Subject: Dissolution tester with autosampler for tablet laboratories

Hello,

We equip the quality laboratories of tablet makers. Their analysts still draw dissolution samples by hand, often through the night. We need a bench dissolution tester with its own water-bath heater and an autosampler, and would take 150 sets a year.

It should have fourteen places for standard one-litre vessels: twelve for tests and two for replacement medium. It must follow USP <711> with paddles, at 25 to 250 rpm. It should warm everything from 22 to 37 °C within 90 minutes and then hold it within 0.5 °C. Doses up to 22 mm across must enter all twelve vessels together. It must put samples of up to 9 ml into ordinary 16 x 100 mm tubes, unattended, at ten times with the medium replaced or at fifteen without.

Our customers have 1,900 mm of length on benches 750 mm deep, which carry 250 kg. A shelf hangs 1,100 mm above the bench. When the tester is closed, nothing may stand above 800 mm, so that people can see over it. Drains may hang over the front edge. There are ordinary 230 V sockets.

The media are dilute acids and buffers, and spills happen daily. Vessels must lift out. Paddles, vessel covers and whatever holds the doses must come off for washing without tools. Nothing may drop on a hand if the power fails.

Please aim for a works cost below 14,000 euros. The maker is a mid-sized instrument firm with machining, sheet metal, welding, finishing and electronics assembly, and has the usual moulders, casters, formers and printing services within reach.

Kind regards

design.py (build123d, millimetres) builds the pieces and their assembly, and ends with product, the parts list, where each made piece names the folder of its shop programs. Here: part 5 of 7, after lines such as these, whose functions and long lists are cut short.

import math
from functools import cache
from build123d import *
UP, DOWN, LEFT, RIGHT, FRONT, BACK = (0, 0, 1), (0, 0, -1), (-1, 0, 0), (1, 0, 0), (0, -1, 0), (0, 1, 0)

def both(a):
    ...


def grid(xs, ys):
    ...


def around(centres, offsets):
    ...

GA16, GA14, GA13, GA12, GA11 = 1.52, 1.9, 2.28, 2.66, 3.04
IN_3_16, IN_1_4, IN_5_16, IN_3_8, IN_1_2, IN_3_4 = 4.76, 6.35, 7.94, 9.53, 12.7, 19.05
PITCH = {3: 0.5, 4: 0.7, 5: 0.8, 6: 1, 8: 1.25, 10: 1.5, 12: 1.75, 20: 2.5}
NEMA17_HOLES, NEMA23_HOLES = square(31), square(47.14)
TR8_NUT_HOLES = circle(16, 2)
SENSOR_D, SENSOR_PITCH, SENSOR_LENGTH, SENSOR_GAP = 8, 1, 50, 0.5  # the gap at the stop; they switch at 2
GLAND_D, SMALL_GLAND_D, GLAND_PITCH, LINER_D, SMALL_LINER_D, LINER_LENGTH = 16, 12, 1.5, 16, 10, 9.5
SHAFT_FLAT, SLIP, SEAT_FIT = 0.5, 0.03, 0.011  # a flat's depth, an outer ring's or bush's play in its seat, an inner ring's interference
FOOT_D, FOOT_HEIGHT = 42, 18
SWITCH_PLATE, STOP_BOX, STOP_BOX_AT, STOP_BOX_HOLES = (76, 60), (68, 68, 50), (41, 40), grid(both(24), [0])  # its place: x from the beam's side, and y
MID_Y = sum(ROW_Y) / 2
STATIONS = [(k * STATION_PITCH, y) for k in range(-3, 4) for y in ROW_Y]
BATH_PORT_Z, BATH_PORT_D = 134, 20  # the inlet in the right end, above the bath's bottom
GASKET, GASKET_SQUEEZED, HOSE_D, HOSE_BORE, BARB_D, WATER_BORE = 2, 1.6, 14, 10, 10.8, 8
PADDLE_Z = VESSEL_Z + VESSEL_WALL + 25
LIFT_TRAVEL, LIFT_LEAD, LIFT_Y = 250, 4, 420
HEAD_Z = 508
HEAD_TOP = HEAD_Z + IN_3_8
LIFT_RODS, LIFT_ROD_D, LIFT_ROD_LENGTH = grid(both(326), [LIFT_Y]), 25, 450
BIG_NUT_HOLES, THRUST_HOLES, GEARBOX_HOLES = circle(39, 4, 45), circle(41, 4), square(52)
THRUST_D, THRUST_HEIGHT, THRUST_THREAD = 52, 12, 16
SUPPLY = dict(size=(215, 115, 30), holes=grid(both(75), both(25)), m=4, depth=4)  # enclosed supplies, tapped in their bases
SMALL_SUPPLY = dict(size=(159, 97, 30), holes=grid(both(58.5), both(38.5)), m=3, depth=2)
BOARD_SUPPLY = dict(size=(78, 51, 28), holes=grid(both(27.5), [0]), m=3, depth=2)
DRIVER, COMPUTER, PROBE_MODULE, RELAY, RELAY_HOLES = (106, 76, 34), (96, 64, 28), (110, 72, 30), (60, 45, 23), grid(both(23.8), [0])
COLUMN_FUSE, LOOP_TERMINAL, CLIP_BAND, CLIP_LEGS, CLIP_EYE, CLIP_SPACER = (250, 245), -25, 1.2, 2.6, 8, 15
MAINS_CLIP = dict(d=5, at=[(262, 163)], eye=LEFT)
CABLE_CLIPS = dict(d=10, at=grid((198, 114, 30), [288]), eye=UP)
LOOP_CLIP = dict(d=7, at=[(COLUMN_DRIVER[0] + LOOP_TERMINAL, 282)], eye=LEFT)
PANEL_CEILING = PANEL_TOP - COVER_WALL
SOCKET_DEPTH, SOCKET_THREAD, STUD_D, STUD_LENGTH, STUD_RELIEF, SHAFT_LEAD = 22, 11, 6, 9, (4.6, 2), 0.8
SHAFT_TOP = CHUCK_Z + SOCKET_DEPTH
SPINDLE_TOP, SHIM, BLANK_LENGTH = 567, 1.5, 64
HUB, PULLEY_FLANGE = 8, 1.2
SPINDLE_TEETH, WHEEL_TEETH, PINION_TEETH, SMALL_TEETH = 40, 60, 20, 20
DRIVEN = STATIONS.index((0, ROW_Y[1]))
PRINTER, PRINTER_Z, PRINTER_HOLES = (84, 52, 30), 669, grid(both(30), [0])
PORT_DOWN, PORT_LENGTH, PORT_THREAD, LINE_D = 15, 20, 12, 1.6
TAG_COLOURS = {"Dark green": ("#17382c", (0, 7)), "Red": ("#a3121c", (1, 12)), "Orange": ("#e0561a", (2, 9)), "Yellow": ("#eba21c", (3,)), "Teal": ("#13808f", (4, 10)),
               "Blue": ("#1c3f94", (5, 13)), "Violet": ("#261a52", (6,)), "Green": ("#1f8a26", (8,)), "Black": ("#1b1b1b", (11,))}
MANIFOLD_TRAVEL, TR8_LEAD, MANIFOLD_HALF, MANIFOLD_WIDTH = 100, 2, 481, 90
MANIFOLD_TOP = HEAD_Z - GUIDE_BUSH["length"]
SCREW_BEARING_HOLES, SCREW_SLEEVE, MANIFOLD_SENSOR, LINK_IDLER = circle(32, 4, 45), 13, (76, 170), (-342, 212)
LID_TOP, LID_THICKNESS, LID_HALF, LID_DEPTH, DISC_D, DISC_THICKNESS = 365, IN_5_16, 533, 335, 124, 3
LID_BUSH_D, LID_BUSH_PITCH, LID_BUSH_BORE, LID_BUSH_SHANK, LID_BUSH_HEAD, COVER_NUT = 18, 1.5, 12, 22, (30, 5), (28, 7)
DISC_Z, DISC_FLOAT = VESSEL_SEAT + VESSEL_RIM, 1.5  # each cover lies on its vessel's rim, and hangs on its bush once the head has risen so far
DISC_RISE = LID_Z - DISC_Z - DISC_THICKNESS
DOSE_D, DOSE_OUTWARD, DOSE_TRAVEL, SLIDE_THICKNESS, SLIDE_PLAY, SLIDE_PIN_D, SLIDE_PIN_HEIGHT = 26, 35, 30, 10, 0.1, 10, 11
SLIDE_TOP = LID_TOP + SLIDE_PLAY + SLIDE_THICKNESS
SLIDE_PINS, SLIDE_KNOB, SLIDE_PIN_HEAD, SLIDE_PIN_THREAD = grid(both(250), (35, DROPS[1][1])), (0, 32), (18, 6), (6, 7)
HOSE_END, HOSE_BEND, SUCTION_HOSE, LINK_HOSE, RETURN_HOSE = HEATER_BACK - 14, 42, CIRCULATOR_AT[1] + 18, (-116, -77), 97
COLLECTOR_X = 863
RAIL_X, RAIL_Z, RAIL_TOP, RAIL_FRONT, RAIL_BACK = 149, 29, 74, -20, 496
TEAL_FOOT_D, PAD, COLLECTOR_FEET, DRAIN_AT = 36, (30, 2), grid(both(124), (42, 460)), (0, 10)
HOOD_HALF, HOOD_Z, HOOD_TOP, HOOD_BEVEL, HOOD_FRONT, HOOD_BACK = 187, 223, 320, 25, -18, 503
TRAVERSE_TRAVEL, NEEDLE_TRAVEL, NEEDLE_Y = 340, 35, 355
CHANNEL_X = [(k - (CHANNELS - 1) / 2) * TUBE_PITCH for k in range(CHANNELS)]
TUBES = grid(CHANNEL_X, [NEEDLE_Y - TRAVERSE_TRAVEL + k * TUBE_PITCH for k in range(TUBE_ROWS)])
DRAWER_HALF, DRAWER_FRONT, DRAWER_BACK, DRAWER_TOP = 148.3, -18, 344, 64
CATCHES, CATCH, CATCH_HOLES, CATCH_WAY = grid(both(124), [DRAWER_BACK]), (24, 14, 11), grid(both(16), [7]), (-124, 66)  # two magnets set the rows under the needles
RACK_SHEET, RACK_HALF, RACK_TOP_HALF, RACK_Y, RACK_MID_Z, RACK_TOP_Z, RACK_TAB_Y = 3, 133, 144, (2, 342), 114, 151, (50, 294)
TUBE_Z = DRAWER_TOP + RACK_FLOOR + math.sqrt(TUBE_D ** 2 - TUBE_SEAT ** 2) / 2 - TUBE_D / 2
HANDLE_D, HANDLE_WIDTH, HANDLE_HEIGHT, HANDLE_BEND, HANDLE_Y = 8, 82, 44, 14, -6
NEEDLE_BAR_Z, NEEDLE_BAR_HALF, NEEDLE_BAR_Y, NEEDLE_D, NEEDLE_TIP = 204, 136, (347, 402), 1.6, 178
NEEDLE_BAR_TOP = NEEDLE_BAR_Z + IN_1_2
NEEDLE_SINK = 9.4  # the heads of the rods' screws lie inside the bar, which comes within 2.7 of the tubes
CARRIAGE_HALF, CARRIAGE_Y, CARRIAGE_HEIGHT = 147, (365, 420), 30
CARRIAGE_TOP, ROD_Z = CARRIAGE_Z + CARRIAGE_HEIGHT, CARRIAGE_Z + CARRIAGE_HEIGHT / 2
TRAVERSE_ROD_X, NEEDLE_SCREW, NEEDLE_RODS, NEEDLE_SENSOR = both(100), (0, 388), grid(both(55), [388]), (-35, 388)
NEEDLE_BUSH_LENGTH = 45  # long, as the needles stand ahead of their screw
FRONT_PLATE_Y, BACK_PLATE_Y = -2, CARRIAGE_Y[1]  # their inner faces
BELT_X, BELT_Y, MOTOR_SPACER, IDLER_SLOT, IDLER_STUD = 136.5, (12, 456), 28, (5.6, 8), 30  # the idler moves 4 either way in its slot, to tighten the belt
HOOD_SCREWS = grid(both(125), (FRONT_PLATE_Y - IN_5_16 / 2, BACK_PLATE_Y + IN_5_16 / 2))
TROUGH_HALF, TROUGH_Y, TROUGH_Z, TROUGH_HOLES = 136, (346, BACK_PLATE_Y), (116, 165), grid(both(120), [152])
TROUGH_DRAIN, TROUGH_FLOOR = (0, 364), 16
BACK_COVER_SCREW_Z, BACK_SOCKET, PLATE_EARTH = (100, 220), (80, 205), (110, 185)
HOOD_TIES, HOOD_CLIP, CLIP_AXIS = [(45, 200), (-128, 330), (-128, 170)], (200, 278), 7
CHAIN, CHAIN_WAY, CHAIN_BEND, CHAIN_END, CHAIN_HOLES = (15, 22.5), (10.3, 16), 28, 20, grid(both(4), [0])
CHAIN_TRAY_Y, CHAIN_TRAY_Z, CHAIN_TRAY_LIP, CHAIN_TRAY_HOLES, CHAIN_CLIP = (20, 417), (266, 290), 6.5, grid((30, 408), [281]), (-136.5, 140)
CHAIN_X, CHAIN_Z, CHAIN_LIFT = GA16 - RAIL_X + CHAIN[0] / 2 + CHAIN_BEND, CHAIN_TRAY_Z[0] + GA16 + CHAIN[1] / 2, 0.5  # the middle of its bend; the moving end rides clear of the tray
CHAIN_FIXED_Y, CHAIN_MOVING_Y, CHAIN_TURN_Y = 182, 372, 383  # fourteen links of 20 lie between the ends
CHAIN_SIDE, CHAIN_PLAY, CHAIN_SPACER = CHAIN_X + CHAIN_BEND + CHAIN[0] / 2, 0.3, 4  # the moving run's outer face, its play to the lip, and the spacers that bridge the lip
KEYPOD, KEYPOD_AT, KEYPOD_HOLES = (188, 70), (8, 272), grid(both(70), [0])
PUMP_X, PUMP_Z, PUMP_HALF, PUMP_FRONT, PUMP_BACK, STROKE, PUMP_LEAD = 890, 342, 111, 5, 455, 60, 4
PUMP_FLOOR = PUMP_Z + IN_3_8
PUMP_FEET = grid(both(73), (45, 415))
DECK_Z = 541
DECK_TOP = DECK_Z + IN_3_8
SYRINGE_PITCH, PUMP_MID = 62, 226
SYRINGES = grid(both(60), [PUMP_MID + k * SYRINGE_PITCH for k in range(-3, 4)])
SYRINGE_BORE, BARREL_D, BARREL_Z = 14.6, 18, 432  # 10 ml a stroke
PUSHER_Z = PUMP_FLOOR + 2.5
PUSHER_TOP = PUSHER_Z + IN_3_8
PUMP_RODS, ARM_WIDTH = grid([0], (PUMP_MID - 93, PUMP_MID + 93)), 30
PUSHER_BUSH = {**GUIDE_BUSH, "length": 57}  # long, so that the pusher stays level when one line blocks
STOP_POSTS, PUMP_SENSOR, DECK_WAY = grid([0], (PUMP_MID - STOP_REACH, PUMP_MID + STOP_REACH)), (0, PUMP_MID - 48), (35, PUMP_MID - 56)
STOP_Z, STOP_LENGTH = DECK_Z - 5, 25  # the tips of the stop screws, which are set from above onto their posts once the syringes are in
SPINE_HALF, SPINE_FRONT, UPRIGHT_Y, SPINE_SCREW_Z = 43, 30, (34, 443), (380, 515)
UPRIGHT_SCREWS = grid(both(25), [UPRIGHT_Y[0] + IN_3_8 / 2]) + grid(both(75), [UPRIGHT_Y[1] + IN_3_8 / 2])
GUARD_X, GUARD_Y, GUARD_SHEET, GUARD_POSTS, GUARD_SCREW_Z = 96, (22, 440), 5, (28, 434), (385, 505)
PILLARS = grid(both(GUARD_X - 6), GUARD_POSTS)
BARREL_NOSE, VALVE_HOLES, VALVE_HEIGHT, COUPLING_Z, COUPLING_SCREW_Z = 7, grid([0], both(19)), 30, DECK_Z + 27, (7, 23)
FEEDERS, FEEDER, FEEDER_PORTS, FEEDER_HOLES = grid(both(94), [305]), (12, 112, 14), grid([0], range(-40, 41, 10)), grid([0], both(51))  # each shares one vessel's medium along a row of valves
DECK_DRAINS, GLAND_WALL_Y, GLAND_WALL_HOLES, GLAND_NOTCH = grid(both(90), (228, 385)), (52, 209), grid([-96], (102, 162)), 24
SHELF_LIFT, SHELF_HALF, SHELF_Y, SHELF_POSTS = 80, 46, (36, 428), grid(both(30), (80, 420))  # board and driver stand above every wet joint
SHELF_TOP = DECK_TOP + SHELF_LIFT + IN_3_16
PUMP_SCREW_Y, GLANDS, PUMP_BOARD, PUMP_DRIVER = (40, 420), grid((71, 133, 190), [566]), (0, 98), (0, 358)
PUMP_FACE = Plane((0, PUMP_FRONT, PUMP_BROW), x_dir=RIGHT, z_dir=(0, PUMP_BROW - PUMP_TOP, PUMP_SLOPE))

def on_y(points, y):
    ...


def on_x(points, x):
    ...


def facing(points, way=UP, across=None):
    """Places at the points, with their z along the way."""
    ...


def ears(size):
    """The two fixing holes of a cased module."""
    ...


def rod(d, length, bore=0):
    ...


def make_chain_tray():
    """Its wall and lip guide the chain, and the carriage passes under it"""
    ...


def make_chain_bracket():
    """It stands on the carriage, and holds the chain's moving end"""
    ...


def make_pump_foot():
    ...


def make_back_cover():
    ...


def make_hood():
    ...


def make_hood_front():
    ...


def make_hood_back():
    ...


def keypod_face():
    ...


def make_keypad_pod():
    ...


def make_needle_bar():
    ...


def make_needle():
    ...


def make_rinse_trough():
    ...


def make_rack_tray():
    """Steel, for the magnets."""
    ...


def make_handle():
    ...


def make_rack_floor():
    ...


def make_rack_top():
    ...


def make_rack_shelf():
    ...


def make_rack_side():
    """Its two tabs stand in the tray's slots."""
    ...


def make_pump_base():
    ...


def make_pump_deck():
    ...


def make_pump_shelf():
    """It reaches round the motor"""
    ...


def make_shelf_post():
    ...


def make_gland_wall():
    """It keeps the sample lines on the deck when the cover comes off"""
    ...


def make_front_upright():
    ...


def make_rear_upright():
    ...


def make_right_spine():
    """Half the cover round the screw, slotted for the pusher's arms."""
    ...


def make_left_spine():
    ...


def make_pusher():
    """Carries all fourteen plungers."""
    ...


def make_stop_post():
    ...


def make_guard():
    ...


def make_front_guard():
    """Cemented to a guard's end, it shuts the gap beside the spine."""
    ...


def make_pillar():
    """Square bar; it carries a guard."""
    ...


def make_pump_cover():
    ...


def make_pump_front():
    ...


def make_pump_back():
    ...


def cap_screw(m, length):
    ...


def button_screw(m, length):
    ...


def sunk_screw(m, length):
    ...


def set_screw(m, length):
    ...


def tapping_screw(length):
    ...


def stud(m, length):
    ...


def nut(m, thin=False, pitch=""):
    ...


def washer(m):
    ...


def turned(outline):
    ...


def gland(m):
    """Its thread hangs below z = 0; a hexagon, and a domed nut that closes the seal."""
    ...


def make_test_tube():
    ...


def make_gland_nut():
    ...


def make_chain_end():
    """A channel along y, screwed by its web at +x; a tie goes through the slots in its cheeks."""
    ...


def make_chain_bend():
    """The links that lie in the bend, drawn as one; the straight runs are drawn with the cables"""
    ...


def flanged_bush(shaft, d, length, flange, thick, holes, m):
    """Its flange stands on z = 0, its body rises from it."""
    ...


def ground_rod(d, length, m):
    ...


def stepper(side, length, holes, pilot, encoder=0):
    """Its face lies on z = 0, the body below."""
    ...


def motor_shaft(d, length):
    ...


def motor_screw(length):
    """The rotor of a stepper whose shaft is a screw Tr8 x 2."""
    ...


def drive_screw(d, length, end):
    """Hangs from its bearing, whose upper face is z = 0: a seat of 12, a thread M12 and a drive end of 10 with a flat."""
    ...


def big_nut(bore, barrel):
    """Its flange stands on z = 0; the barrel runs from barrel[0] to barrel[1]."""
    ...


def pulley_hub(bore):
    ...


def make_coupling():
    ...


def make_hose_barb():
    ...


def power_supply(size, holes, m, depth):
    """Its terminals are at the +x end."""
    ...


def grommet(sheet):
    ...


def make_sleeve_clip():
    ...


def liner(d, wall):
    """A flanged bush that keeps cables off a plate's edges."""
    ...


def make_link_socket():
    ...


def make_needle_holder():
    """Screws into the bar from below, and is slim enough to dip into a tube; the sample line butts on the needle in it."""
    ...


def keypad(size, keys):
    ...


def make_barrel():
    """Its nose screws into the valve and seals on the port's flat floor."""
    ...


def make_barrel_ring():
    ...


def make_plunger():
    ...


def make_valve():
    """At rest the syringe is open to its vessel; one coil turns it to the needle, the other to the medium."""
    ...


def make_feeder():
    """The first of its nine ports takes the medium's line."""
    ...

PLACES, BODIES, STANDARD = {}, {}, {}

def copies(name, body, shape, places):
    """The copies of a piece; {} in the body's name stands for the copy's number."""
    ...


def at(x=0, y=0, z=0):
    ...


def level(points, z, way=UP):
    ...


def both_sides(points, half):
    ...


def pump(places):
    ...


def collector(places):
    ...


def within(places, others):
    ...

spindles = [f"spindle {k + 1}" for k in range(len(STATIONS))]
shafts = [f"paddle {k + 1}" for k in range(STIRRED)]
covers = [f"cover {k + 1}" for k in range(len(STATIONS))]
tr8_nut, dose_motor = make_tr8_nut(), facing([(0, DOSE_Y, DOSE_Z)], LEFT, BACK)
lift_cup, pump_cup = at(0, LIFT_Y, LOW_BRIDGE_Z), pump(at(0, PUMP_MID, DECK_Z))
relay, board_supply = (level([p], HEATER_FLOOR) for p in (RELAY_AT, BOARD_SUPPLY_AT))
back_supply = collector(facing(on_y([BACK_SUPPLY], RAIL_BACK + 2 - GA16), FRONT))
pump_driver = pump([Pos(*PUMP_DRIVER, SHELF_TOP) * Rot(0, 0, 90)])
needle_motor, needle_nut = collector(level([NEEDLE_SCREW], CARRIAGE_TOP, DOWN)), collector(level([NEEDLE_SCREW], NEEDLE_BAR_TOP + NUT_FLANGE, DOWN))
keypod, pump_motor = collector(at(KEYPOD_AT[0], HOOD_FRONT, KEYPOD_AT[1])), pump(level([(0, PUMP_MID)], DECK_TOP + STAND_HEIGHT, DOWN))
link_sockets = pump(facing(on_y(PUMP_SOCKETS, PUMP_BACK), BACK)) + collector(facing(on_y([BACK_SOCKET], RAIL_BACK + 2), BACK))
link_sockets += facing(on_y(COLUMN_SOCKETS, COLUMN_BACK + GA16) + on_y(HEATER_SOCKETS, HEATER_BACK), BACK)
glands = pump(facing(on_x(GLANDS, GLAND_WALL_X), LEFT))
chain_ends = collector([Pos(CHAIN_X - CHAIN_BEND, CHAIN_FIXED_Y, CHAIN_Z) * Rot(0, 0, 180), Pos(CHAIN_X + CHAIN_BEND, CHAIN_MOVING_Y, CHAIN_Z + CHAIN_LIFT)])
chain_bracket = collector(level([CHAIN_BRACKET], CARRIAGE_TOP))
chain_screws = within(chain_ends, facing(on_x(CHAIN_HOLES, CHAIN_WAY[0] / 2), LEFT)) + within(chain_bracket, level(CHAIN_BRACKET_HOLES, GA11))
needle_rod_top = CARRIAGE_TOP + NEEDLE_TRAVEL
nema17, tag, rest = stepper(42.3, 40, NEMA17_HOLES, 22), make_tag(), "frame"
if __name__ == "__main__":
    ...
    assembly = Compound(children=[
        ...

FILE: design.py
        *copies("Chain tray", rest, make_chain_tray(), collector(at())),  # Chain tray
        *copies("Chain tray screw", rest, button_screw(4, 10), collector(facing(on_x(CHAIN_TRAY_HOLES, GA16 - RAIL_X), RIGHT))),  # Chain tray screw
        *copies("Chain bracket", "carriage", make_chain_bracket(), chain_bracket),  # Chain bracket
        *copies("Chain spacer", "carriage", rod(6, CHAIN_SPACER, 3.2), within(chain_ends[1:], facing(on_x(CHAIN_HOLES, CHAIN[0] / 2), RIGHT))),  # Chain spacer
        *copies("Chain end", [rest, "carriage"], make_chain_end(), chain_ends),  # Chain end
        *copies("Chain bend", "chain bend", make_chain_bend(), collector(at(CHAIN_X, CHAIN_TURN_Y, CHAIN_Z))),  # Chain bend
        *copies("Chain screw", [rest] * 2 + ["carriage"] * 4, button_screw(3, 10), chain_screws),  # Chain screw
        *copies("Needle bush", "carriage", rod(15, NEEDLE_BUSH_LENGTH, 8.04), collector(level(NEEDLE_RODS, CARRIAGE_TOP, DOWN))),  # Needle bush
        *copies("Needle motor", "carriage", nema17, needle_motor),  # Needle motor
        *copies("Needle screw", "needle rotor", motor_screw(85), needle_motor),  # Needle screw
        *copies("Needle motor screw", "carriage", cap_screw(3, 35), within(needle_motor, level(NEMA17_HOLES, CARRIAGE_HEIGHT + 1.6))),  # Needle motor screw
        *copies("Needle bar", "needle bar", make_needle_bar(), collector(at(z=NEEDLE_BAR_Z))),  # Needle bar
        *copies("Needle nut", "needle bar", tr8_nut, needle_nut),  # Needle nut
        *copies("Needle nut screw", "needle bar", cap_screw(3, 10), within(needle_nut, level(TR8_NUT_HOLES, 0, DOWN))),  # Needle nut screw
        *copies("Needle rod", "needle bar", ground_rod(8, needle_rod_top - NEEDLE_BAR_TOP, 4), collector(level(NEEDLE_RODS, NEEDLE_BAR_TOP))),  # Needle rod
        *copies("Needle rod screw", "needle bar", sunk_screw(4, 20), collector(level(NEEDLE_RODS, NEEDLE_BAR_Z + NEEDLE_SINK / 2 - 1.12 * 4, DOWN))),  # Needle rod screw
        *copies("Stop washer", "needle bar", rod(12, 1, 4.3), collector(level(NEEDLE_RODS, needle_rod_top))),  # Stop washer
        *copies("Stop screw", "needle bar", button_screw(4, 10), collector(level(NEEDLE_RODS, needle_rod_top + 1))),  # Stop screw
        *copies("Needle holder", "needle bar", make_needle_holder(), collector(level(grid(CHANNEL_X, [NEEDLE_Y]), NEEDLE_BAR_Z))),  # Needle holder
        *copies("Needle", "needle bar", make_needle(), collector(level(grid(CHANNEL_X, [NEEDLE_Y]), NEEDLE_TIP))),  # Needle
        *copies("Rinse trough", rest, make_rinse_trough(), collector(at(z=TROUGH_Z[0]))),  # Rinse trough
        *copies("Hose barb", rest, make_hose_barb(), collector(level([TROUGH_DRAIN], TROUGH_Z[0]))),  # Hose barb
        *copies("Trough screw", rest, button_screw(4, 20), collector(facing(on_y(TROUGH_HOLES, BACK_PLATE_Y + IN_5_16), BACK))),  # Trough screw
        *copies("Sampler supply", rest, power_supply(**SMALL_SUPPLY), back_supply),  # Sampler supply
        *copies("Supply washer", rest, rod(9, 0.8, 3.2), within(board_supply, level(BOARD_SUPPLY["holes"], -GA16, DOWN)) + within(back_supply, level(SMALL_SUPPLY["holes"], -GA16, DOWN))),  # Supply washer
        *copies("Supply screw", rest, cap_screw(3, 4), within(PLACES["Supply washer"], at(z=0.8))),  # Supply screw
        *copies("Back cover", rest, make_back_cover(), collector(at())),  # Back cover
        *copies("Back cover screw", rest, button_screw(4, 10), collector(both_sides(grid([BACK_PLATE_Y + IN_5_16 / 2], BACK_COVER_SCREW_Z), RAIL_X + GA16))),  # Back cover screw
        *copies("Link socket", rest, make_link_socket(), link_sockets),  # Link socket
        *copies("Link socket nut", rest, nut(12, True, "x1"), within(link_sockets, level([(0, 0)], -GA16, DOWN))),  # Link socket nut
        *copies("Hood", rest, make_hood(), collector(at())),  # Hood
        *copies("Hood front", rest, make_hood_front(), collector(at(y=HOOD_FRONT + GA13))),  # Hood front
        *copies("Hood back", rest, make_hood_back(), collector(at(y=HOOD_BACK))),  # Hood back
        *copies("Hood screw", rest, button_screw(4, 10), collector(level(HOOD_SCREWS, HOOD_TOP))),  # Hood screw
        *copies("Sleeve clip", rest, make_sleeve_clip(), collector(facing(on_x([HOOD_CLIP], -HOOD_HALF), LEFT) + level([CHAIN_CLIP], CHAIN_TRAY_Z[0] + GA16))),  # Sleeve clip
        *copies("Grommet", rest, grommet(GA13), within(keypod, facing([(0, 0, 0)], FRONT))),  # Grommet
        *copies("Keypad pod", rest, make_keypad_pod(), keypod),  # Keypad pod
        *copies("Pod screw", rest, tapping_screw(9.5), within(keypod, facing(on_y(KEYPOD_HOLES, GA13), BACK))),  # Pod screw
        *copies("Collector keypad", rest, keypad((170, 50), [(20, 6), (20, -10)]), within(keypod, [Location(keypod_face())])),  # Collector keypad
        *copies("Rack tray", rest, make_rack_tray(), collector(at(z=DRAWER_TOP))),  # Rack tray
        *copies("Handle", rest, make_handle(), collector(at(0, HANDLE_Y, DRAWER_TOP))),  # Handle
        *copies("Handle screw", rest, button_screw(4, 10), collector(level(grid(both(HANDLE_WIDTH / 2), [HANDLE_Y]), DRAWER_TOP - GA16, DOWN))),  # Handle screw
        *copies("Rack side", rest, make_rack_side(), collector(level(grid(both(RACK_HALF + RACK_SHEET / 2), [0]), DRAWER_TOP))),  # Rack side
        *copies("Rack floor", rest, make_rack_floor(), collector(at(z=DRAWER_TOP))),  # Rack floor
        *copies("Rack shelf", rest, make_rack_shelf(), collector(at(z=RACK_MID_Z))),  # Rack shelf
        *copies("Rack top", rest, make_rack_top(), collector(at(z=RACK_TOP_Z))),  # Rack top
        *copies("Test tube", rest, make_test_tube(), collector(level(TUBES, TUBE_Z))),  # Test tube

        # Syringe pump
        *copies("Pump foot", rest, make_pump_foot(), pump(level(PUMP_FEET, HOOD_TOP + PAD[1]))),  # Pump foot
        *copies("Pump base", rest, make_pump_base(), pump(at(z=PUMP_Z))),  # Pump base
        *copies("Front upright", rest, make_front_upright(), pump(at(z=PUMP_FLOOR))),  # Front upright
        *copies("Rear upright", rest, make_rear_upright(), pump(at(z=PUMP_FLOOR))),  # Rear upright
        *copies("Pump rod", rest, ground_rod(12, DECK_Z - PUMP_FLOOR, 5), pump(level(PUMP_RODS, PUMP_FLOOR))),  # Pump rod
        *copies("Pump base screw", rest, button_screw(5, 20), pump(level(UPRIGHT_SCREWS + PUMP_RODS + PILLARS, PUMP_Z, DOWN))),  # Pump base screw
        *copies("Rod washer", rest, washer(12), pump(level(PUMP_RODS, PUMP_FLOOR))),  # Rod washer
        *copies("Pump deck", rest, make_pump_deck(), pump(at(z=DECK_Z))),  # Pump deck
        *copies("Deck screw", rest, button_screw(5, 20), pump(level(UPRIGHT_SCREWS + PUMP_RODS + PILLARS, DECK_TOP))),  # Deck screw
        *copies("Small liner", rest, liner(SMALL_LINER_D, 1.5), pump(level([DECK_WAY], PUMP_Z, DOWN) + level([DECK_WAY], DECK_Z, DOWN)) + collector(facing(on_y([CATCH_WAY], BACK_PLATE_Y + IN_5_16), BACK))),  # Small liner
        *copies("Shelf stud", rest, stud(4, 16), pump(level(SHELF_POSTS, DECK_TOP + 8))),  # Shelf stud
        *copies("Shelf post", rest, make_shelf_post(), pump(level(SHELF_POSTS, DECK_TOP))),  # Shelf post
        *copies("Pump shelf", rest, make_pump_shelf(), pump(at(z=SHELF_TOP - IN_3_16))),  # Pump shelf
        *copies("Shelf screw", rest, button_screw(4, 12), pump(level(SHELF_POSTS, SHELF_TOP))),  # Shelf screw
        *copies("Pump driver screw", rest, cap_screw(3, 8), within(pump_driver, level(ears(DRIVER), 2))),  # Pump driver screw
        *copies("Pusher", "pusher", make_pusher(), pump(at(z=PUSHER_Z))),  # Pusher
        *copies("Pusher bush", "pusher", flanged_bush(**PUSHER_BUSH), pump(level(PUMP_RODS, PUSHER_TOP))),  # Pusher bush
        *copies("Ball nut", "pusher", big_nut(16, (0, 42)), pump(at(0, PUMP_MID, PUSHER_TOP))),  # Ball nut
        *copies("Ball nut screw", "pusher", cap_screw(5, 18), pump(level(around([(0, PUMP_MID)], BIG_NUT_HOLES), PUSHER_TOP + 10))),  # Ball nut screw
        *copies("Ball screw", "pump screw", drive_screw(16, DECK_Z - PUSHER_Z, 41), pump_cup),  # Ball screw
        *copies("Stop post", "pusher", make_stop_post(), pump(level(STOP_POSTS, STOP_Z - STROKE, DOWN))),  # Stop post
        *copies("Stop post stud", "pusher", stud(5, 16), pump(level(STOP_POSTS, PUSHER_TOP + 8))),  # Stop post stud
        *copies("Stroke screw", rest, set_screw(6, STOP_LENGTH), pump(level(STOP_POSTS, STOP_Z + STOP_LENGTH))),  # Stroke screw
        *copies("Stroke nut", rest, nut(6), pump(level(STOP_POSTS, DECK_TOP + GA12))),  # Stroke nut
        *copies("Pump switch", rest, turned([(0, 0), (SENSOR_D / 2, 0), (SENSOR_D / 2, 20), (0, 20)]), pump(level([PUMP_SENSOR], PUSHER_Z - SENSOR_GAP, DOWN))),  # Pump switch
        *copies("Coupling", "pump screw", make_coupling(), pump(at(0, PUMP_MID, COUPLING_Z))),  # Coupling
        *copies("Coupling screw", "pump screw", set_screw(4, 8), pump(facing([(bore / 2 - SHAFT_FLAT + 8, PUMP_MID, COUPLING_Z + z) for bore, z in zip((10, 8), COUPLING_SCREW_Z)], RIGHT))),  # Coupling screw
        *copies("Pump motor", rest, stepper(56.4, 56, NEMA23_HOLES, 38.1), pump_motor),  # Pump motor
        *copies("Pump motor shaft", "pump screw", motor_shaft(8, 21), pump_motor),  # Pump motor shaft
        *copies("Barrel", rest, make_barrel(), pump(level(SYRINGES, BARREL_Z))),  # Barrel
        *copies("Barrel ring", rest, make_barrel_ring(), pump(level(SYRINGES, BARREL_Z))),  # Barrel ring
        *copies("Plunger", "pusher", make_plunger(), pump(level(SYRINGES, PUSHER_TOP))),  # Plunger
        *copies("Plunger screw", "pusher", button_screw(4, 16), pump(level(SYRINGES, PUSHER_Z, DOWN))),  # Plunger screw
        *copies("Valve", rest, make_valve(), pump(level(SYRINGES, DECK_TOP))),  # Valve
        *copies("Valve screw", rest, cap_screw(3, 16), pump(level(around(SYRINGES, VALVE_HOLES), DECK_TOP + 10))),  # Valve screw
        *copies("Medium manifold", rest, make_feeder(), pump(level(FEEDERS, DECK_TOP))),  # Medium manifold
        *copies("Medium manifold screw", rest, cap_screw(3, 20), pump(level(around(FEEDERS, FEEDER_HOLES), DECK_TOP + FEEDER[2]))),  # Medium manifold screw
        *copies("Right spine", rest, make_right_spine(), pump(at())),  # Right spine
        *copies("Left spine", rest, make_left_spine(), pump(at())),  # Left spine
        *copies("Spine screw", rest, button_screw(3, 8), pump(both_sides(grid([UPRIGHT_Y[0] + IN_3_8 / 2 + 1], SPINE_SCREW_Z), SPINE_HALF) + facing(on_y(grid(both(SPINE_HALF + 12), SPINE_SCREW_Z), UPRIGHT_Y[1] - GA16), FRONT))),  # Spine screw
        *copies("Guard", rest, make_guard(), pump(level(grid(both(GUARD_X + GUARD_SHEET / 2), [0]), 0))),  # Guard
        *copies("Front guard", rest, make_front_guard(), pump(level(grid(both((GUARD_X + GUARD_SHEET + SPINE_HALF - 4) / 2), [0]), 0))),  # Front guard
        *copies("Pillar", rest, make_pillar(), pump(level(PILLARS, PUMP_FLOOR))),  # Pillar
        *copies("Guard screw", rest, button_screw(3, 12), pump(both_sides(grid(GUARD_POSTS, GUARD_SCREW_Z), GUARD_X + GUARD_SHEET))),  # Guard screw
        *copies("Pump cover", rest, make_pump_cover(), pump(at())),  # Pump cover
        *copies("Pump front", rest, make_pump_front(), pump(at())),  # Pump front
        *copies("Pump back", rest, make_pump_back(), pump(at(y=PUMP_BACK))),  # Pump back
        *copies("Pump cover screw", rest, button_screw(3, 8), pump(both_sides(grid(PUMP_SCREW_Y, [DECK_Z + IN_3_8 / 2]), PUMP_HALF))),  # Pump cover screw
        *copies("Pump keypad", rest, keypad((176, 44), grid((-48, -12), both(9))), pump([Location(PUMP_FACE) * Pos(0, 34)])),  # Pump keypad
        *copies("Gland wall", rest, make_gland_wall(), pump(at())),  # Gland wall
        *copies("Gland wall screw", rest, button_screw(4, 8), pump(level(GLAND_WALL_HOLES, DECK_TOP + GA16))),  # Gland wall screw
        *copies("Gland", rest, gland(GLAND_D), glands),  # Gland
        *copies("Gland nut", rest, make_gland_nut(), within(glands, level([(0, 0)], -GA16, DOWN))),  # Gland nut
    ])

    def each(name, *numbers):
        return [f"{name}-{k}" for k in numbers or range(1, len(PLACES[name]) + 1)]

    def made(material, finish, *names, **more):
        return {name: {"folder": name.lower().replace(" ", "_"), "material": material, "finish": finish, **more} for name in names}

    def bought(what, material, finish, grams, **more):
        return {"bought": what, "material": material, "finish": finish, "grams": grams, **more}

    def thread(m, start, end, male=False, pitch=None):
        return {"male": male, "d": m, "pitch": pitch or PITCH[m], "from": list(start), "to": list(end)}

    def stud(shoulder):
        return [thread(STUD_D, (0, 0, shoulder + STUD_RELIEF[1]), (0, 0, shoulder + STUD_LENGTH), True)]

    def tapped(m, points, depth, z=0):
        return [thread(m, (x, y, z), (x, y, z + depth)) for x, y in points]

    def rod_ends(m, length):
        return tapped(m, [(0, 0)], 3 * m) + tapped(m, [(0, 0)], -3 * m, length)

    def bought_pulley(name, teeth, bore, grams):
        return bought(f"timing pulley {name}, {teeth} teeth, bore {bore}", "aluminium 6061", "aluminium", grams, threads=[thread(4, (bore / 2, 0, HUB / 2), (pulley_hub(bore), 0, HUB / 2))])

    def screw_stepper(name, length, nut_name, brass=False):
        what = f"lead screw stepper motor 17 x 40, Tr8 x 2, {length} long, 0.42 N m, 1.7 A, {'brass' if brass else 'acetal'} nut"
        return {f"{name} motor": bought(what, "laminated steel", "black paint", 274, threads=tapped(3, NEMA17_HOLES, -4.5)),
                f"{name} screw": bought(what, "stainless steel 304", "steel", round(0.35 * length)), nut_name: bought(what, *(("brass", "brass", 14) if brass else ("acetal", WHITE_PLASTIC, 2)))}

    def bought_supply(rating, grams, size, holes, m, depth):
        return bought(f"enclosed power supply {rating}, {size[0]} x {size[1]} x {size[2]}", "aluminium", "aluminium", grams, threads=tapped(m, holes, depth))

    def bought_hose(length):
        return bought(f"silicone hose {HOSE_BORE} x {HOSE_D}, {round(length)} long", "silicone", "#f1f0f4 plastic", round(0.087 * length, 1))

    def bought_belt(what, grams):
        return bought(f"timing belt {what}", "rubber", "black rubber", grams, flexible=True)

    def bought_rod(d, length, m, stainless=False):
        steel = ("stainless steel 440C", "ground steel") if stainless else ("hardened shaft steel", "chrome")
        return bought(f"hardened and ground shaft {d} h6 x {round(length)}, ends tapped M{m}", *steel, round(d * d * length * 0.00615), threads=rod_ends(m, length))

    WHITE, TEAL, WHITE_PLASTIC = "#f2f2f4 paint", "#08687c paint", "#f2f2f4 plastic"
    PLATE, SHEET, STEEL = "aluminium 6061-T6", "aluminium 5052-H32", "mild steel S235"
    FOOT, LIFT_SET, LIFT_MOTOR = "levelling foot M10 x 40, base 42, stainless stud", "lead screw Tr20 x 4 with bronze flange nut, ends machined", "worm gear motor 24 V 40 W, 225 rpm, 1.7 N m, hollow shaft 10 with flat, encoder"
    BIG_STEPPER, PUMP_STEPPER = "closed-loop NEMA stepper motor 23, 56 x 76, D shaft 8, 1.9 N m, 2.8 A, encoder", "NEMA stepper motor 23, 56 x 56, D shaft 8, 1.2 N m, 2.8 A"
    SMALL_STEPPER, BALL_SCREW, IDLE_SET = "NEMA stepper motor 17, 42 x 40, D shaft 5, 0.42 N m, 1.7 A", "ball screw and nut 16 x 4, ends machined", "lead screw Tr8 x 2 with head and acetal flange nut"
    SYRINGE, BULKHEAD, TEE = "glass syringe 10 ml, stroke 60, PTFE tip, nose M6", "bulkhead fitting M20, barb and union nut for hose 10 x 14", "hose tee with two self-sealing couplings and a drain cock, for hose 10 x 14"
    IDLER, SMALL_IDLER, ROCKER, PRINTER_UNIT = "smooth belt idler 24 on ball bearings, stainless stud M6", "belt idler GT2, 20 teeth, on ball bearings, stainless stud M5 x 30", "lit rocker switch 250 V 16 A, two poles, cut-out 22 x 30", "panel thermal printer 58 mm, 5 V 2 A"
    SWITCH, LINK_IDLER_UNIT = "inductive proximity switch M8 x 1, flush, 2 mm on all metals, 24 V, PNP", "belt idler GT2, 20 teeth, on ball bearings, long stainless stud M5"
    INLET = "IEC appliance inlet with switch and fuse, C14, 10 A, screwed"
    STOP_UNIT = "latching emergency-off switch 230 V 16 A, two poles, in a splash-proof box 68 x 68 x 50, one lead with plug, one with three couplings C13"
    LIFT_SWITCH = "miniature rocker switch, momentary both ways, off in the middle, 24 V 3 A, cut-out 9 x 14"
    CABLE_CHAIN = "cable chain 10 x 16 inside, radius 28, 14 links of 20, with end brackets"
    pieces = {
        **{name: {**part, **({"finish": "stainless steel"} if part["bought"].startswith(("ISO", "ROD", "TAPPING", "STUD", "BEARING 6003")) else {})} for name, part in STANDARD.items()},
        "Gland": {**STANDARD["Gland"], "finish": WHITE_PLASTIC}, "Lamp": {**STANDARD["Lamp"], "finish": "#2f6b3a plastic"},
        **made(STEEL, WHITE, "Beam", "Switch plate", "Beam cap", "Foot boss", "Cross bar", "Lift seat", "Heater base", "Heater partition", "Heater cover", "Rack tray"),
        **made(STEEL, "#85878a paint", "Lift housing", "Lift back"),
        **made(STEEL, "zinc steel", "Motor stand", "Chain bracket"),
        **made(PLATE, TEAL, "Post", "Pilot post", "Post collar", "Bath support", "Strut", "Collector foot", "Pump foot", "Needle bar"),
        **made(PLATE, WHITE, "Vessel plate", "Head plate", "Spindle housing", "Lid post", "Base rail", "Collector floor", "Back plate", "Pump base", "Rear upright", "Pusher", "Pillar", "Manifold bar", "Knob"),
        **made(PLATE, WHITE, "Lid plate", threads=tapped(SLIDE_PIN_THREAD[0], SLIDE_PINS, LID_THICKNESS)),
        **made(PLATE, "aluminium", "Lower bridge", "Upper bridge", "Yoke", "Thrust cup", "Screw cup", "Head rib", "Top rail", "Front plate", "Carriage", "Pump deck", "Front upright", "Stop post",
               "Lift cheek", "Guide tube", "Pump shelf", "Shelf post", "Plate locator"),
        **made(SHEET, "aluminium", "Cable shield", "Chain tray"),
        **made(PLATE, "aluminium", "Rod socket", threads=[thread(20, (0, 0, PANEL_CEILING - HEAD_TOP), (0, 0, PANEL_CEILING - HEAD_TOP - 16))]),
        **made(PLATE, "black anodised aluminium", "Shaft collar"),
        **made(SHEET, WHITE, "Bath tray", "Strip", "Hood", "Hood front", "Hood back", "Right spine", "Left spine", "Pump cover", "Pump front", "Pump back", "Gland wall"),
        **made(STEEL, WHITE, "Back cover", "Handle"),
        **made("stainless steel 316", "stainless steel", "Paddle blade", "Cannula", "Medium cannula", "Needle"),
        **made("stainless steel 316", "stainless steel", "Paddle shaft", threads=stud(SHAFT_TOP - PADDLE_Z)),
        **made("stainless steel 316", "stainless steel", "Blank shaft", threads=stud(BLANK_LENGTH)),
        **made("stainless steel 303", "stainless steel", "Spindle"),
        **made("stainless steel 303", "stainless steel", "Chuck", threads=tapped(STUD_D, [(0, 0)], SOCKET_THREAD, SOCKET_DEPTH)),
        **made("stainless steel 304", "stainless steel", "Dose motor bracket", "Dose nut bracket"),
        **made("acetal (POM)", WHITE_PLASTIC, "Slide knob", "Sample port", "Dose slide", "Stop sleeve"),
        **made("PP", WHITE_PLASTIC, "Rinse trough"),
        **made("acetal (POM)", WHITE_PLASTIC, "Rod cap", threads=[thread(20, (0, 0, -4), (0, 0, -15), True)]),
        **made("stainless steel 303", "stainless steel", "Slide pin", threads=[thread(SLIDE_PIN_THREAD[0], (0, 0, -2), (0, 0, -SLIDE_PIN_THREAD[1]), True)]),
        **made("acetal (POM)", "#08687c plastic", "Port plug", threads=[thread(8, (0, 0, -2), (0, 0, -10), True)]),
        **made("acetal (POM)", "#08687c plastic", "Lid bush", threads=[thread(LID_BUSH_D, (0, 0, LID_THICKNESS - 3), (0, 0, LID_THICKNESS + COVER_NUT[1]), True, LID_BUSH_PITCH)]),
        **made("acetal (POM)", "#08687c plastic", "Cover nut", threads=[thread(LID_BUSH_D, (0, 0, 0), (0, 0, COVER_NUT[1]), False, LID_BUSH_PITCH)]),
        **made("acrylic", WHITE_PLASTIC, "Plate facing"),
        **made("acrylic", "black plastic", "Vessel cover", "Bezel"),
        **made("acrylic", "clear", "Bath", "Centring ring", "Rack top", "Rack shelf", "Rack floor", "Rack side", "Guard", "Front guard"),

        **made("ABS", WHITE_PLASTIC, "Head cover"),
        **made("PETG", WHITE, "Console"), **made("PA12", WHITE, "Keypad pod"),
        **made("PET", "#e4ebee plastic", "Heater fascia"),
        **made("rubber EPDM", "#96989b plastic", "Bath mat"),
        **made("FR4", "green", "Controller board", "Heater board"),
        **{f"{colour} tag": {"folder": "tag", "material": "acrylic", "finish": f"{shade} plastic"} for colour, (shade, _) in TAG_COLOURS.items()},
        "Foot base": bought(FOOT, "rubber", "black rubber", 25),
        "Foot stud": bought(FOOT, "stainless steel 304", "stainless steel", 32, threads=[thread(10, (0, 0, FOOT_HEIGHT + 5), (0, 0, 55), True)]),
        "Vessel": bought("USP dissolution vessel 1 L, borosilicate", "glass", "clear", 380),
        "Test tube": bought("test tube 16 x 100", "glass", "clear", 11),
        "Bulkhead": bought(BULKHEAD, "PP", WHITE_PLASTIC, 10, threads=[thread(BATH_PORT_D, (0, 0, 0), (0, 0, -14), True, 1.5)]),
        "Bath outlet": bought("tank outlet M20 with low flange, union nut for hose 10 x 14", "PP", WHITE_PLASTIC, 7, threads=[thread(BATH_PORT_D, (0, 0, 0), (0, 0, -14), True, 1.5)]),
        "Bath probe": bought("Pt100 tank probe class A, 4 x 40, flanged body M20, lead with plug M12", "stainless steel 316", "stainless steel", 50, threads=[thread(BATH_PORT_D, (0, 0, 0), (0, 0, -14), True, 1.5)]),
        "Bulkhead nut": bought("lock nut M20 x 1.5 for a bulkhead fitting", "PP", WHITE_PLASTIC, 2, threads=[thread(BATH_PORT_D, (0, 0, 0), (0, 0, -6), False, 1.5)]),
        "Bulkhead gasket": bought("flat gasket 20 x 30 x 2", "rubber EPDM", "#96989b plastic", 0.9),
        "Suction hose": bought_hose(HOSE_END - SUCTION_HOSE), "Link hose": bought_hose(LINK_HOSE[1] - LINK_HOSE[0]), "Return hose": bought_hose(133),
        "Hose clip": bought("ear clip for hose of 14, 7 wide", "stainless steel 304", "steel", 2),
        "Hose tee": bought(TEE, "PP", "black plastic", 12),
        "Hose coupling": bought(TEE, "PP", "#08687c plastic", 5),
        "Lift bush": bought("linear ball bush 25 x 40 x 59, standard, 980 N", "bearing steel", "ground steel", 220),
        "Guide bush": bought("linear ball bush 12 x 21 x 30, flanged, 410 N, stainless", "stainless steel 440C", "ground steel", 76),
        "Pusher bush": bought("linear ball bush 12 x 21 x 57, long, flanged, 657 N", "bearing steel", "ground steel", 126),
        "Traverse bush": bought("linear ball bush 10 x 19 x 55, long, 588 N", "bearing steel", "ground steel", 62),
        "Needle bush": bought("linear ball bush 8 x 15 x 45, long, 431 N", "bearing steel", "ground steel", 31),
        "Lift rod": bought_rod(LIFT_ROD_D, LIFT_ROD_LENGTH, 8),
        "Guide rod": bought_rod(12, HEAD_Z - LID_TOP, 5, stainless=True),
        "Pump rod": bought_rod(12, DECK_Z - PUMP_FLOOR, 5),
        "Traverse rod": bought_rod(10, BACK_PLATE_Y - FRONT_PLATE_Y, 5),
        "Needle rod": bought_rod(8, needle_rod_top - NEEDLE_BAR_TOP, 4),
        "Lift screw": bought(LIFT_SET, "steel C45", "steel", 700, threads=[thread(12, (0, 0, 0), (0, 0, THRUST_THREAD), True)]),
        "Lift nut": bought(LIFT_SET, "bronze", "brass", 170),
        "Ball screw": bought(BALL_SCREW, "bearing steel", "ground steel", 300, threads=[thread(12, (0, 0, 0), (0, 0, THRUST_THREAD), True)]),
        "Ball nut": bought(BALL_SCREW, "bearing steel", "ground steel", 200),
        "Idle screw": bought(IDLE_SET, "stainless steel 304", "steel", 60),
        "Idle nut": bought(IDLE_SET, "acetal", WHITE_PLASTIC, 2),
        "Lift motor": bought(LIFT_MOTOR, "die-cast aluminium", "aluminium", 950, threads=tapped(4, GEARBOX_HOLES, 10)),
        "Lift motor output": bought(LIFT_MOTOR, "steel", "steel", 55),
        "Spindle motor": bought(BIG_STEPPER, "laminated steel", "black paint", 1100),
        "Spindle motor shaft": bought(BIG_STEPPER, "stainless steel 303", "ground steel", 15),
        "Pump motor": bought(PUMP_STEPPER, "laminated steel", "black paint", 700),
        "Pump motor shaft": bought(PUMP_STEPPER, "stainless steel 303", "ground steel", 15),
        "Traverse motor": bought(SMALL_STEPPER, "laminated steel", "black paint", 274, threads=tapped(3, NEMA17_HOLES, -4.5)),
        "Traverse motor shaft": bought(SMALL_STEPPER, "stainless steel 303", "ground steel", 6),
        **screw_stepper("Manifold", 160, "Manifold nut"),
        **screw_stepper("Dose", 100, "Dose nut"),
        **screw_stepper("Needle", 85, "Needle nut", brass=True),
        "Coupling": bought("beam coupling 25 x 30, bores 8 and 10, for set screws", "aluminium 7075", "aluminium", 30, threads=[thread(4, (5, 0, z), (12.5, 0, z)) for z in COUPLING_SCREW_Z]),
        "Hose barb": bought("hose barb M8 with sealing lip, for hose 9 x 12", "PP", WHITE_PLASTIC, 2, threads=[thread(8, (0, 0, 0), (0, 0, TROUGH_FLOOR), True)]),
        "Spindle pulley": bought_pulley("HTD 3M", SPINDLE_TEETH, 15, 36),
        "Drive wheel": bought_pulley("HTD 3M", WHEEL_TEETH, 15, 85),
        "Drive pinion": bought_pulley("HTD 3M", PINION_TEETH, 8, 11),
        "Link pulley": bought_pulley("GT2", SMALL_TEETH, 8, 6),
        "Traverse pulley": bought_pulley("GT2", SMALL_TEETH, 5, 6),
        "Spindle belt": bought_belt("HTD 3M, 9 wide, welded endless to length", 55),
        "Drive belt": bought_belt("HTD 3M, 9 wide, endless, 330 long", 7),
        "Link belt": bought_belt("GT2, 6 wide, endless, 1562 long", 12),
        "Traverse belt": bought_belt("GT2, 6 wide, open, 1000 long", 7),  # the loop takes 928; the tails are pulled, clamped and cut back. Drawn closed
        "Belt clamp": bought("toothed clamp plate for a belt GT2, 6 wide, ten teeth, 23 x 20 x 4", "aluminium 6061", "aluminium", 4.2),
        "Chain spacer": bought(f"aluminium round spacer M3 x {CHAIN_SPACER}, plain, outside 6", "aluminium 6061", "aluminium", 0.22),
        "Chain end": bought(CABLE_CHAIN, "PA6-GF30", "black plastic", 3.5),
        "Chain bend": bought(CABLE_CHAIN, "PA6-GF30", "black plastic", 20),
        "Thumb screw": bought("knurled thumb screw M4 x 12, with collar, head 16 x 9.5", "stainless steel 303", "stainless steel", 8.7, threads=[thread(4, (0, 0, 0), (0, 0, -12), True)]),
        "Gland nut": bought("lock nut M16 x 1.5 for a cable gland, 22 across the flats", "PA6", WHITE_PLASTIC, 1.2, threads=[thread(GLAND_D, (0, 0, 0), (0, 0, 5), False, GLAND_PITCH)]),
        "Fuse holder": bought("panel fuse holder for 5 x 20, thread M12, with fuse T10 A", "PBT", "black plastic", 6, threads=[thread(12, (0, 0, 0), (0, 0, -10), True, 1)]),
        **{name: bought(f"nylon P-clip {clip['d']} mm, 10 wide, M4, black", "PA6", "black plastic", grams, flexible=True)
           for name, clip, grams in (("Mains clip", MAINS_CLIP, 0.6), ("Cable clip", CABLE_CLIPS, 0.85), ("Loop clip", LOOP_CLIP, 0.7))},
        "Clip spacer": bought(f"aluminium round spacer M4 x {CLIP_SPACER}, plain, outside 8", "aluminium 6061", "aluminium", 1.4),
        "Idler stud": bought(IDLER, "stainless steel 304", "stainless steel", 32, threads=[thread(6, (0, 0, 0), (0, 0, -20), True)]),
        "Idler": bought(IDLER, "steel", "steel", 28),
        "Traverse idler stud": bought(SMALL_IDLER, "stainless steel 304", "stainless steel", 12, threads=[thread(5, (0, 0, 0), (0, 0, -IDLER_STUD), True)]),
        "Traverse idler": bought(SMALL_IDLER, "aluminium 6061", "aluminium", 4),
        "Link idler stud": bought(LINK_IDLER_UNIT, "stainless steel 304", "stainless steel", 8, threads=[thread(5, (0, 0, 0), (0, 0, -20), True)]),
        "Link idler": bought(LINK_IDLER_UNIT, "aluminium 6061", "aluminium", 4),
        "Screw sleeve": bought(f"aluminium spacer M8, 12 x {SCREW_SLEEVE}", "aluminium 6061", "aluminium", 2.1),
        "Motor washer": bought("large or penny washer ISO7093 M3, 9 x 0.8", "stainless steel 304", "stainless steel", 0.35),
        "Supply washer": bought("large or penny washer ISO7093 M3, 9 x 0.8", "stainless steel 304", "stainless steel", 0.35),
        **{name: bought("heavy washer DIN 7349 M5, 15 x 2", "stainless steel 304", "stainless steel", 2.4) for name in ("Link idler washer", "Traverse idler washer", "Locator washer")},
        "Wave washer": bought("bearing preload wave washer 29 x 34.5 x 0.4, free height 3, 40 N at 1.5", "spring steel", "blackened steel", 0.9),
        "Shim": bought("shim ring 15 x 20 x 1.5", "steel", "steel", 1.6),
        "Stop washer": bought("large washer M4, 12 across", "stainless steel 304", "steel", 0.8),
        "Board spacer": bought("spacer sleeve M3, 6 x 8", "PA6", "white plastic", 0.2),
        "Motor spacer": bought(f"aluminium spacer M3, 6 x {MOTOR_SPACER}", "aluminium 6061", "aluminium", 1.5),
        "Switch": bought(SWITCH, "stainless steel 303", "steel", 15, threads=[thread(SENSOR_D, (0, 0, 0), (0, 0, SENSOR_LENGTH - 6), True, SENSOR_PITCH)]),
        "Pump switch": bought(SWITCH + ", short", "stainless steel 303", "steel", 8, threads=[thread(SENSOR_D, (0, 0, 0), (0, 0, 20), True, SENSOR_PITCH)]),
        "Tester supply": bought_supply("24 V 350 W, 14.6 A", 760, **SUPPLY),
        "Sampler supply": bought_supply("24 V 150 W, 6.5 A", 480, **SMALL_SUPPLY),
        "Heater supply": bought_supply("24 V 25 W, 1.1 A", 170, **BOARD_SUPPLY),
        "Lift driver": bought("DC motor driver 24 V 8 A, current limit, encoder, limit and direction-enable inputs, RS-485", "aluminium", "black paint", 220),
        "Stepper driver": bought("stepper driver 24 V 4.2 A, step, direction and encoder inputs", "aluminium", "black paint", 230),
        "Computer": bought("single-board computer in a case, 24 V 10 W, 5 V output, display, USB, RS-485, Ethernet", "aluminium", "aluminium", 160),
        "Probe module": bought("input module for 16 Pt100, 24 V 1 W, RS-485", "ABS", "grey plastic", 140),
        "Relay": bought("solid state relay 25 A, 24 to 380 V AC, control 3 to 32 V DC", "PBT", "black plastic", 96),
        "Mains inlet": bought(INLET, "PA6", "black plastic", 28),
        "Mains rocker": bought(INLET, "PC", "red plastic", 1.5),
        "Stop switch": bought(STOP_UNIT, "PC", "#f0c419 plastic", 160, threads=tapped(4, STOP_BOX_HOLES, 8)),
        "Stop button": bought(STOP_UNIT, "PA6", "red plastic", 20),
        "Earth tag": bought("ring terminal M4, bare, for the earth wire", "copper", "tin", 0.6),
        "Toothed washer": bought("toothed lock washer DIN 6798 A, M4", "stainless steel 304", "stainless steel", 0.14),
        "Grommet": bought("rubber grommet for a hole of 16, bore 8", "rubber", "black rubber", 1.1),
        "Partition grommet": bought("rubber grommet for a hole of 16 in sheet of 1.5, bore 8", "rubber", "black rubber", 1),
        "Inlet boot": bought("insulating boot for a switched C14 inlet", "rubber", "black rubber", 15),
        "Cover seal": bought("self-adhesive closed-cell foam tape 6 x 1.5, 370 long", "foam", "black rubber", 0.5),
        "Sleeve clip": bought("self-adhesive clip for a sleeve of 8 to 9", "PA6", "#08687c plastic", 2),
        "Tray catch": bought("magnet catch 10 N, ferrite in a nylon case, screwed", "PA6", WHITE_PLASTIC, 12),
        "Tray switch": bought("magnet catch 10 N with reed contact 24 V 0.1 A, ferrite in a nylon case, screwed", "PA6", WHITE_PLASTIC, 13),
        "Cable liner": bought("flanged nylon cable bush 12 x 16 x 9.5", "PA6", "black plastic", 1.2),
        "Small liner": bought("flanged nylon cable bush 7 x 10 x 9.5", "PA6", "black plastic", 0.5),
        "Tie mount": bought("self-adhesive cable tie mount 19 x 19", "PA6", "white plastic", 0.7),
        "Link socket": bought("circular socket M12, 5 poles, 4 A", "brass", "nickel", 9, threads=[thread(12, (0, 0, 0), (0, 0, -10), True, 1)]),
        "Display": bought("7-inch colour touch display, 5 V 3 W", "glass", "#f6fafc plastic", 190),
        "Fingerprint reader": bought("fingerprint reader module, 5 V, USB", "ABS", "#24262a plastic", 8),
        "Printer": bought(PRINTER_UNIT, "ABS", "#2c2d30 plastic", 140, threads=tapped(3, PRINTER_HOLES, 8)),
        "Printer lid": bought(PRINTER_UNIT, "PC", "clear", 14),
        "Pump keypad": bought("membrane keypad, four keys and lamps, self-adhesive", "PET", "#dde9ec plastic", 8),
        "Collector keypad": bought("membrane keypad, two keys and lamps, self-adhesive", "PET", "#dde9ec plastic", 9),
        "Rocker frame": bought(ROCKER, "PA6", "black plastic", 12),
        "Rocker": bought(ROCKER, "PC", "#d81c10 plastic", 2),
        "Lift key frame": bought(LIFT_SWITCH, "PA6", "black plastic", 2.5),
        "Lift key": bought(LIFT_SWITCH, "PC", "#c9ccd0 plastic", 0.4),
        "Flow heater": bought("stainless flow heater 230 V 1000 W with Pt100, flow switch and thermal cut-out, terminals potted", "stainless steel 316", "stainless steel", 750),
        "Circulator": bought("magnet-coupled centrifugal pump 24 V 15 W, 8 l/min, on a rubber foot", "PPS", "black plastic", 380),
        "Drain fitting": bought("hose connector for hose 9 x 12, with fixing stud M6", "PP", WHITE_PLASTIC, 7, threads=[thread(6, (0, 0, 0), (0, 0, 7), True)]),
        "Line grip": bought("finger-tight collet nut M6, grips a tube of 1.6", "PEEK", "black plastic", 1, threads=[thread(6, (0, 0, 0), (0, 0, -PORT_THREAD), True)]),
        "Cannula union": bought("reducing union M6 with two ferrules, tube 3 to 1.6", "PEEK", "black plastic", 1, threads=[thread(6, (0, 0, 0), (0, 0, -6), True)]),
        "Medium union": bought("union M6 with two ferrules, tube 3", "PEEK", "black plastic", 1, threads=[thread(6, (0, 0, 0), (0, 0, -6), True)]),
        "Medium manifold": bought("nine-port manifold with ferrule nuts, one for tube 3 and eight for 1.6", "PEEK", "#c8b99a plastic", 28),
        "Needle holder": bought("long union M6 with two ferrules, tube 1.6", "PEEK", "black plastic", 1.2, threads=[thread(6, (0, 0, 0), (0, 0, 10), True)]),
        "Filter": bought("cannula filter 10 um, porous polyethylene, push-on", "HDPE", "white plastic", 0.2),
        "Probe": bought("Pt100 probe 3 x 142, thread M6", "stainless steel 316", "stainless steel", 10, threads=[thread(6, (0, 0, 0), (0, 0, -6), True)]),
        "Barrel": bought(SYRINGE, "glass", "#8a8683 glass", 38, threads=[thread(6, (0, 0, DECK_TOP - BARREL_Z), (0, 0, DECK_TOP - BARREL_Z + BARREL_NOSE), True)]),
        "Barrel ring": bought(SYRINGE, "acetal", "black plastic", 4),
        "Plunger": bought(SYRINGE, "stainless steel 316", "stainless steel", 27, threads=tapped(4, [(0, 0)], 10)),
        # A seat lifts at 5 bar, so a blocked line vents into the vessel or the medium before a barrel is strained
        "Valve": bought("three-to-one PTFE solenoid selector valve, two coils 24 V 2.5 W, spring-loaded seats 5 bar, syringe port M6, three ferrule ports 1.6", "PTFE", "white plastic", 85,
                        threads=tapped(6, [(0, 0)], BARREL_NOSE)),
    }

    def paired(first, second, how):
        return [[a, b, how] for a, b in zip(first, second)]

    def all_to(first, other, how):
        return [[a, other, how] for a in first]

    tag_copies = [copy for colour in TAG_COLOURS for copy in each(f"{colour} tag")]
    joins = [
        # TIG fillets
        *paired(each("Beam cap"), each("Beam") * 2, "weld"), *paired(each("Foot boss"), each("Beam") * 2, "weld"),
        *[[bar, beam, "weld"] for bar in each("Cross bar") for beam in each("Beam")], *all_to(each("Beam", 2, 3), "Lift seat-1", "weld"), ["Switch plate-1", "Beam-4", "weld"],
        *paired(each("Paddle blade"), each("Paddle shaft"), "weld"),
        *all_to(["Hood front-1", "Hood back-1"], "Hood-1", "weld"), *all_to(["Pump front-1", "Pump back-1"], "Pump cover-1", "weld"), ["Heater partition-1", "Heater base-1", "weld"],
        # The bath is drained where it stands; it comes out only with the vessel plate off
        ["Bath mat-1", "Bath tray-1", "rests"], ["Bath-1", "Bath mat-1", "rests"],
        # What the user lifts out
        *all_to(each("Centring ring"), "Vessel plate-1", "rests"), ["Rack tray-1", "Collector floor-1", "rests"], *all_to(["Tray catch-1", "Tray switch-1"], "Rack tray-1", "magnet"),
        *all_to(["Rack floor-1", *each("Rack side")], "Rack tray-1", "rests"), *all_to(each("Test tube"), "Rack floor-1", "rests"), *all_to(each("Foot pad", 5, 6, 7, 8), "Hood-1", "rests"),
        ["Printer lid-1", "Printer-1", "rests"],  # the bought printer's own hinge and latch hold it
        # Silicone round the vessels, solvent cement on acrylic, epoxy on the liners and lamps, adhesive film on the rest
        *paired(each("Vessel"), each("Centring ring"), "glue"), *paired(each("Foot pad"), each("Collector foot") + each("Pump foot"), "glue"),
        *paired(each("Tie mount"), ["Head cover-1"] * 3 + ["Hood-1"] * 3, "glue"), *paired(each("Small liner"), ["Pump base-1", "Pump deck-1", "Back plate-1"], "glue"),
        *all_to(each("Cover seal"), "Heater cover-1", "glue"), *paired(each("Sleeve clip"), ["Hood-1", "Chain tray-1"], "glue"), *paired(each("Front guard"), each("Guard"), "glue"),
        *paired(each("Cable liner"), ["Lower bridge-1"] * 4 + ["Upper bridge-1", "Back plate-1", "Front plate-1"], "glue"),
        *[[plate, side, "glue"] for plate in ("Rack top-1", "Rack shelf-1", "Rack floor-1") for side in each("Rack side")],
        *all_to(["Console-1", "Display-1", "Fingerprint reader-1"], "Bezel-1", "glue"), *all_to(tag_copies, "Strip-1", "glue"),
        *all_to(["Heater fascia-1", *each("Heater foot"), *each("Lamp")], "Heater base-1", "glue"), ["Pump keypad-1", "Pump front-1", "glue"], ["Collector keypad-1", "Keypad pod-1", "glue"],
        ["Rocker frame-1", "Heater base-1", "snap"], ["Lift key frame-1", "Bezel-1", "snap"], ["Inlet boot-1", "Mains inlet-2", "press"],
        # Retaining compound in slip fits; the pulleys' set screws and the keyed screws in the parts that move get thread locker
        *paired(each("Spindle outer ring") + each("Nose outer ring"), each("Spindle housing") * 2, "glue"), *paired(each("Lift bush"), each("Guide tube") * 2, "glue"), *all_to(each("Traverse bush") + each("Needle bush"), "Carriage-1", "glue"),
        *paired(each("Spindle inner ring") + each("Nose inner ring"), each("Spindle") * 2, "press"), *paired(each("Cheek dowel"), each("Lift cheek") * 2, "press"), *paired(each("Filter"), each("Cannula"), "press"),
        # Self-clinching nuts and studs go in before the sheet is coated; in the order they follow it
        *all_to(each("Heater nut") + each("Heater cover nut") + each("Relay nut"), "Heater base-1", "press"), *paired(each("Motor nut"), ["Motor stand-1"] * 4 + ["Motor stand-2"] * 4, "press"),
        *paired(each("Earth stud"), ["Lift back-1", "Heater base-1", "Back cover-1", "Lift housing-1", "Heater cover-1"], "press"),
        *paired(each("Hose clip"), ["Suction hose-1"] * 2 + ["Return hose-1"] + ["Link hose-1"] * 2 + ["Return hose-1"], "clamp"),
        *paired(["Suction hose-1", "Link hose-1", "Return hose-1"] * 2, ["Bulkhead-2", "Circulator-1", "Flow heater-1", "Circulator-1", "Flow heater-1", "Bulkhead-3"], "clamp"),
        *paired(each("Cannula union") + each("Medium union"), each("Cannula") + each("Medium cannula"), "crimp"), *paired(each("Needle holder"), each("Needle"), "crimp"),
    ]

    def slide(name, on, moves, point, axis, low, high):
        return {"name": name, "type": "slide", "on": on, "moves": moves, "at": list(point), "axis": list(axis), "range": [low, high]}

    def hinge(name, on, copy, axis=UP):
        piece, _, number = copy.rpartition("-")
        return {"name": name, "type": "hinge", "on": on, "moves": name, "at": list(PLACES[piece][int(number) - 1].position), "axis": list(axis)}

    joints = [
        slide("lift", "frame", "head", (0, LIFT_Y, HEAD_Z), UP, 0, LIFT_TRAVEL), hinge("lift screw", "frame", "Lift screw-1"),
        *[hinge(name, "head", spindle) for name, spindle in zip(spindles, each("Spindle"))], hinge("spindle rotor", "head", "Spindle motor shaft-1"),
        *[{"name": name, "type": "screw", "on": spindle, "moves": name, "at": [*station, SHAFT_TOP], "axis": list(UP), "pitch": PITCH[STUD_D], "range": [-360 * STUD_LENGTH / PITCH[STUD_D], 0],
           "comes_out": True, "after": {"lift": LIFT_TRAVEL}, "holds_by": pair} for name, spindle, station, *pair in zip(shafts, spindles, STATIONS, each("Chuck"), each("Paddle shaft"))],
        *[hinge(f"idler {k + 1}", "head", idler) for k, idler in enumerate(each("Idler"))],
        *[slide(name, "head", name, (*station, DISC_Z), UP, -DISC_FLOAT, DISC_RISE) for name, station in zip(covers, STATIONS)],
        slide("manifold", "head", "manifold", (0, MID_Y, MANIFOLD_TOP), UP, -MANIFOLD_TRAVEL, 0), hinge("manifold rotor", "head", "Manifold screw-1"), hinge("idle screw", "head", "Idle screw-1"),
        hinge("link idler", "head", "Link idler-1"),
        slide("dose", "head", "dose slide", (0, MID_Y, SLIDE_TOP), RIGHT, 0, DOSE_TRAVEL), hinge("dose rotor", "head", "Dose screw-1", RIGHT),
        slide("plungers", "frame", "pusher", (PUMP_X, PUMP_MID, PUSHER_TOP), UP, 0, STROKE), hinge("pump screw", "frame", "Ball screw-1"),
        slide("traverse", "frame", "carriage", (COLLECTOR_X, NEEDLE_SCREW[1], ROD_Z), BACK, -TRAVERSE_TRAVEL, 0),
        hinge("traverse rotor", "frame", "Traverse motor shaft-1", RIGHT), hinge("traverse idler", "frame", "Traverse idler-1", RIGHT),
        {**slide("chain bend", "frame", "chain bend", PLACES["Chain bend"][0].position, BACK, -TRAVERSE_TRAVEL / 2, 0), "lifts_off": True},
        slide("needles", "carriage", "needle bar", (COLLECTOR_X, NEEDLE_SCREW[1], NEEDLE_BAR_TOP), UP, -NEEDLE_TRAVEL, 0), hinge("needle rotor", "carriage", "Needle screw-1"),
    ]
    stops = [{"joint": joint, "at": value, "between": [a, b]} for joint, value, a, b in (
        ("lift", 0, "Head plate-1", "Guide tube-1"), ("lift", LIFT_TRAVEL, "Yoke-1", "Guide tube-1"),
        *[(name, 0, shaft, chuck) for name, shaft, chuck in zip(shafts, each("Paddle shaft"), each("Chuck"))],
        *[(name, end, cover, other) for name, cover, bush in zip(covers, each("Vessel cover"), each("Lid bush")) for end, other in ((-DISC_FLOAT, bush), (DISC_RISE, "Lid plate-1"))],
        ("manifold", 0, "Guide bush-1", "Head plate-1"), ("manifold", -MANIFOLD_TRAVEL, "Manifold nut-1", "Lid plate-1"),
        ("dose", 0, "Dose slide-1", "Slide pin-1"), ("dose", DOSE_TRAVEL, "Dose slide-1", "Slide pin-1"),
        ("plungers", 0, "Pusher-1", "Rod washer-1"), ("plungers", STROKE, "Stop post-1", "Stroke screw-1"),
        ("traverse", 0, "Carriage-1", "Back plate-1"), ("traverse", -TRAVERSE_TRAVEL, "Carriage-1", "Stop sleeve-1"),
        ("needles", 0, "Needle nut-1", "Carriage-1"), ("needles", -NEEDLE_TRAVEL, "Stop washer-1", "Needle bush-1"))]
    followers = [{"joint": name, "between": pair, "toward": -1} for name, *pair in zip(covers, each("Vessel cover"), each("Vessel"))]

    def screwed(rotor, joint, lead, screw, its_nut):
        """A right-hand screw that turns in place."""
        return {"follows": rotor, "drive": joint, "ratio": -360 / lead, "between": [screw, its_nut], "unit": True}

    def belted(follows, drive, follower, driver, belt, **more):
        return {"follows": follows, "drive": drive, "between": [follower, driver], "belt": belt, **more}

    master = f"Spindle pulley-{DRIVEN + 1}"
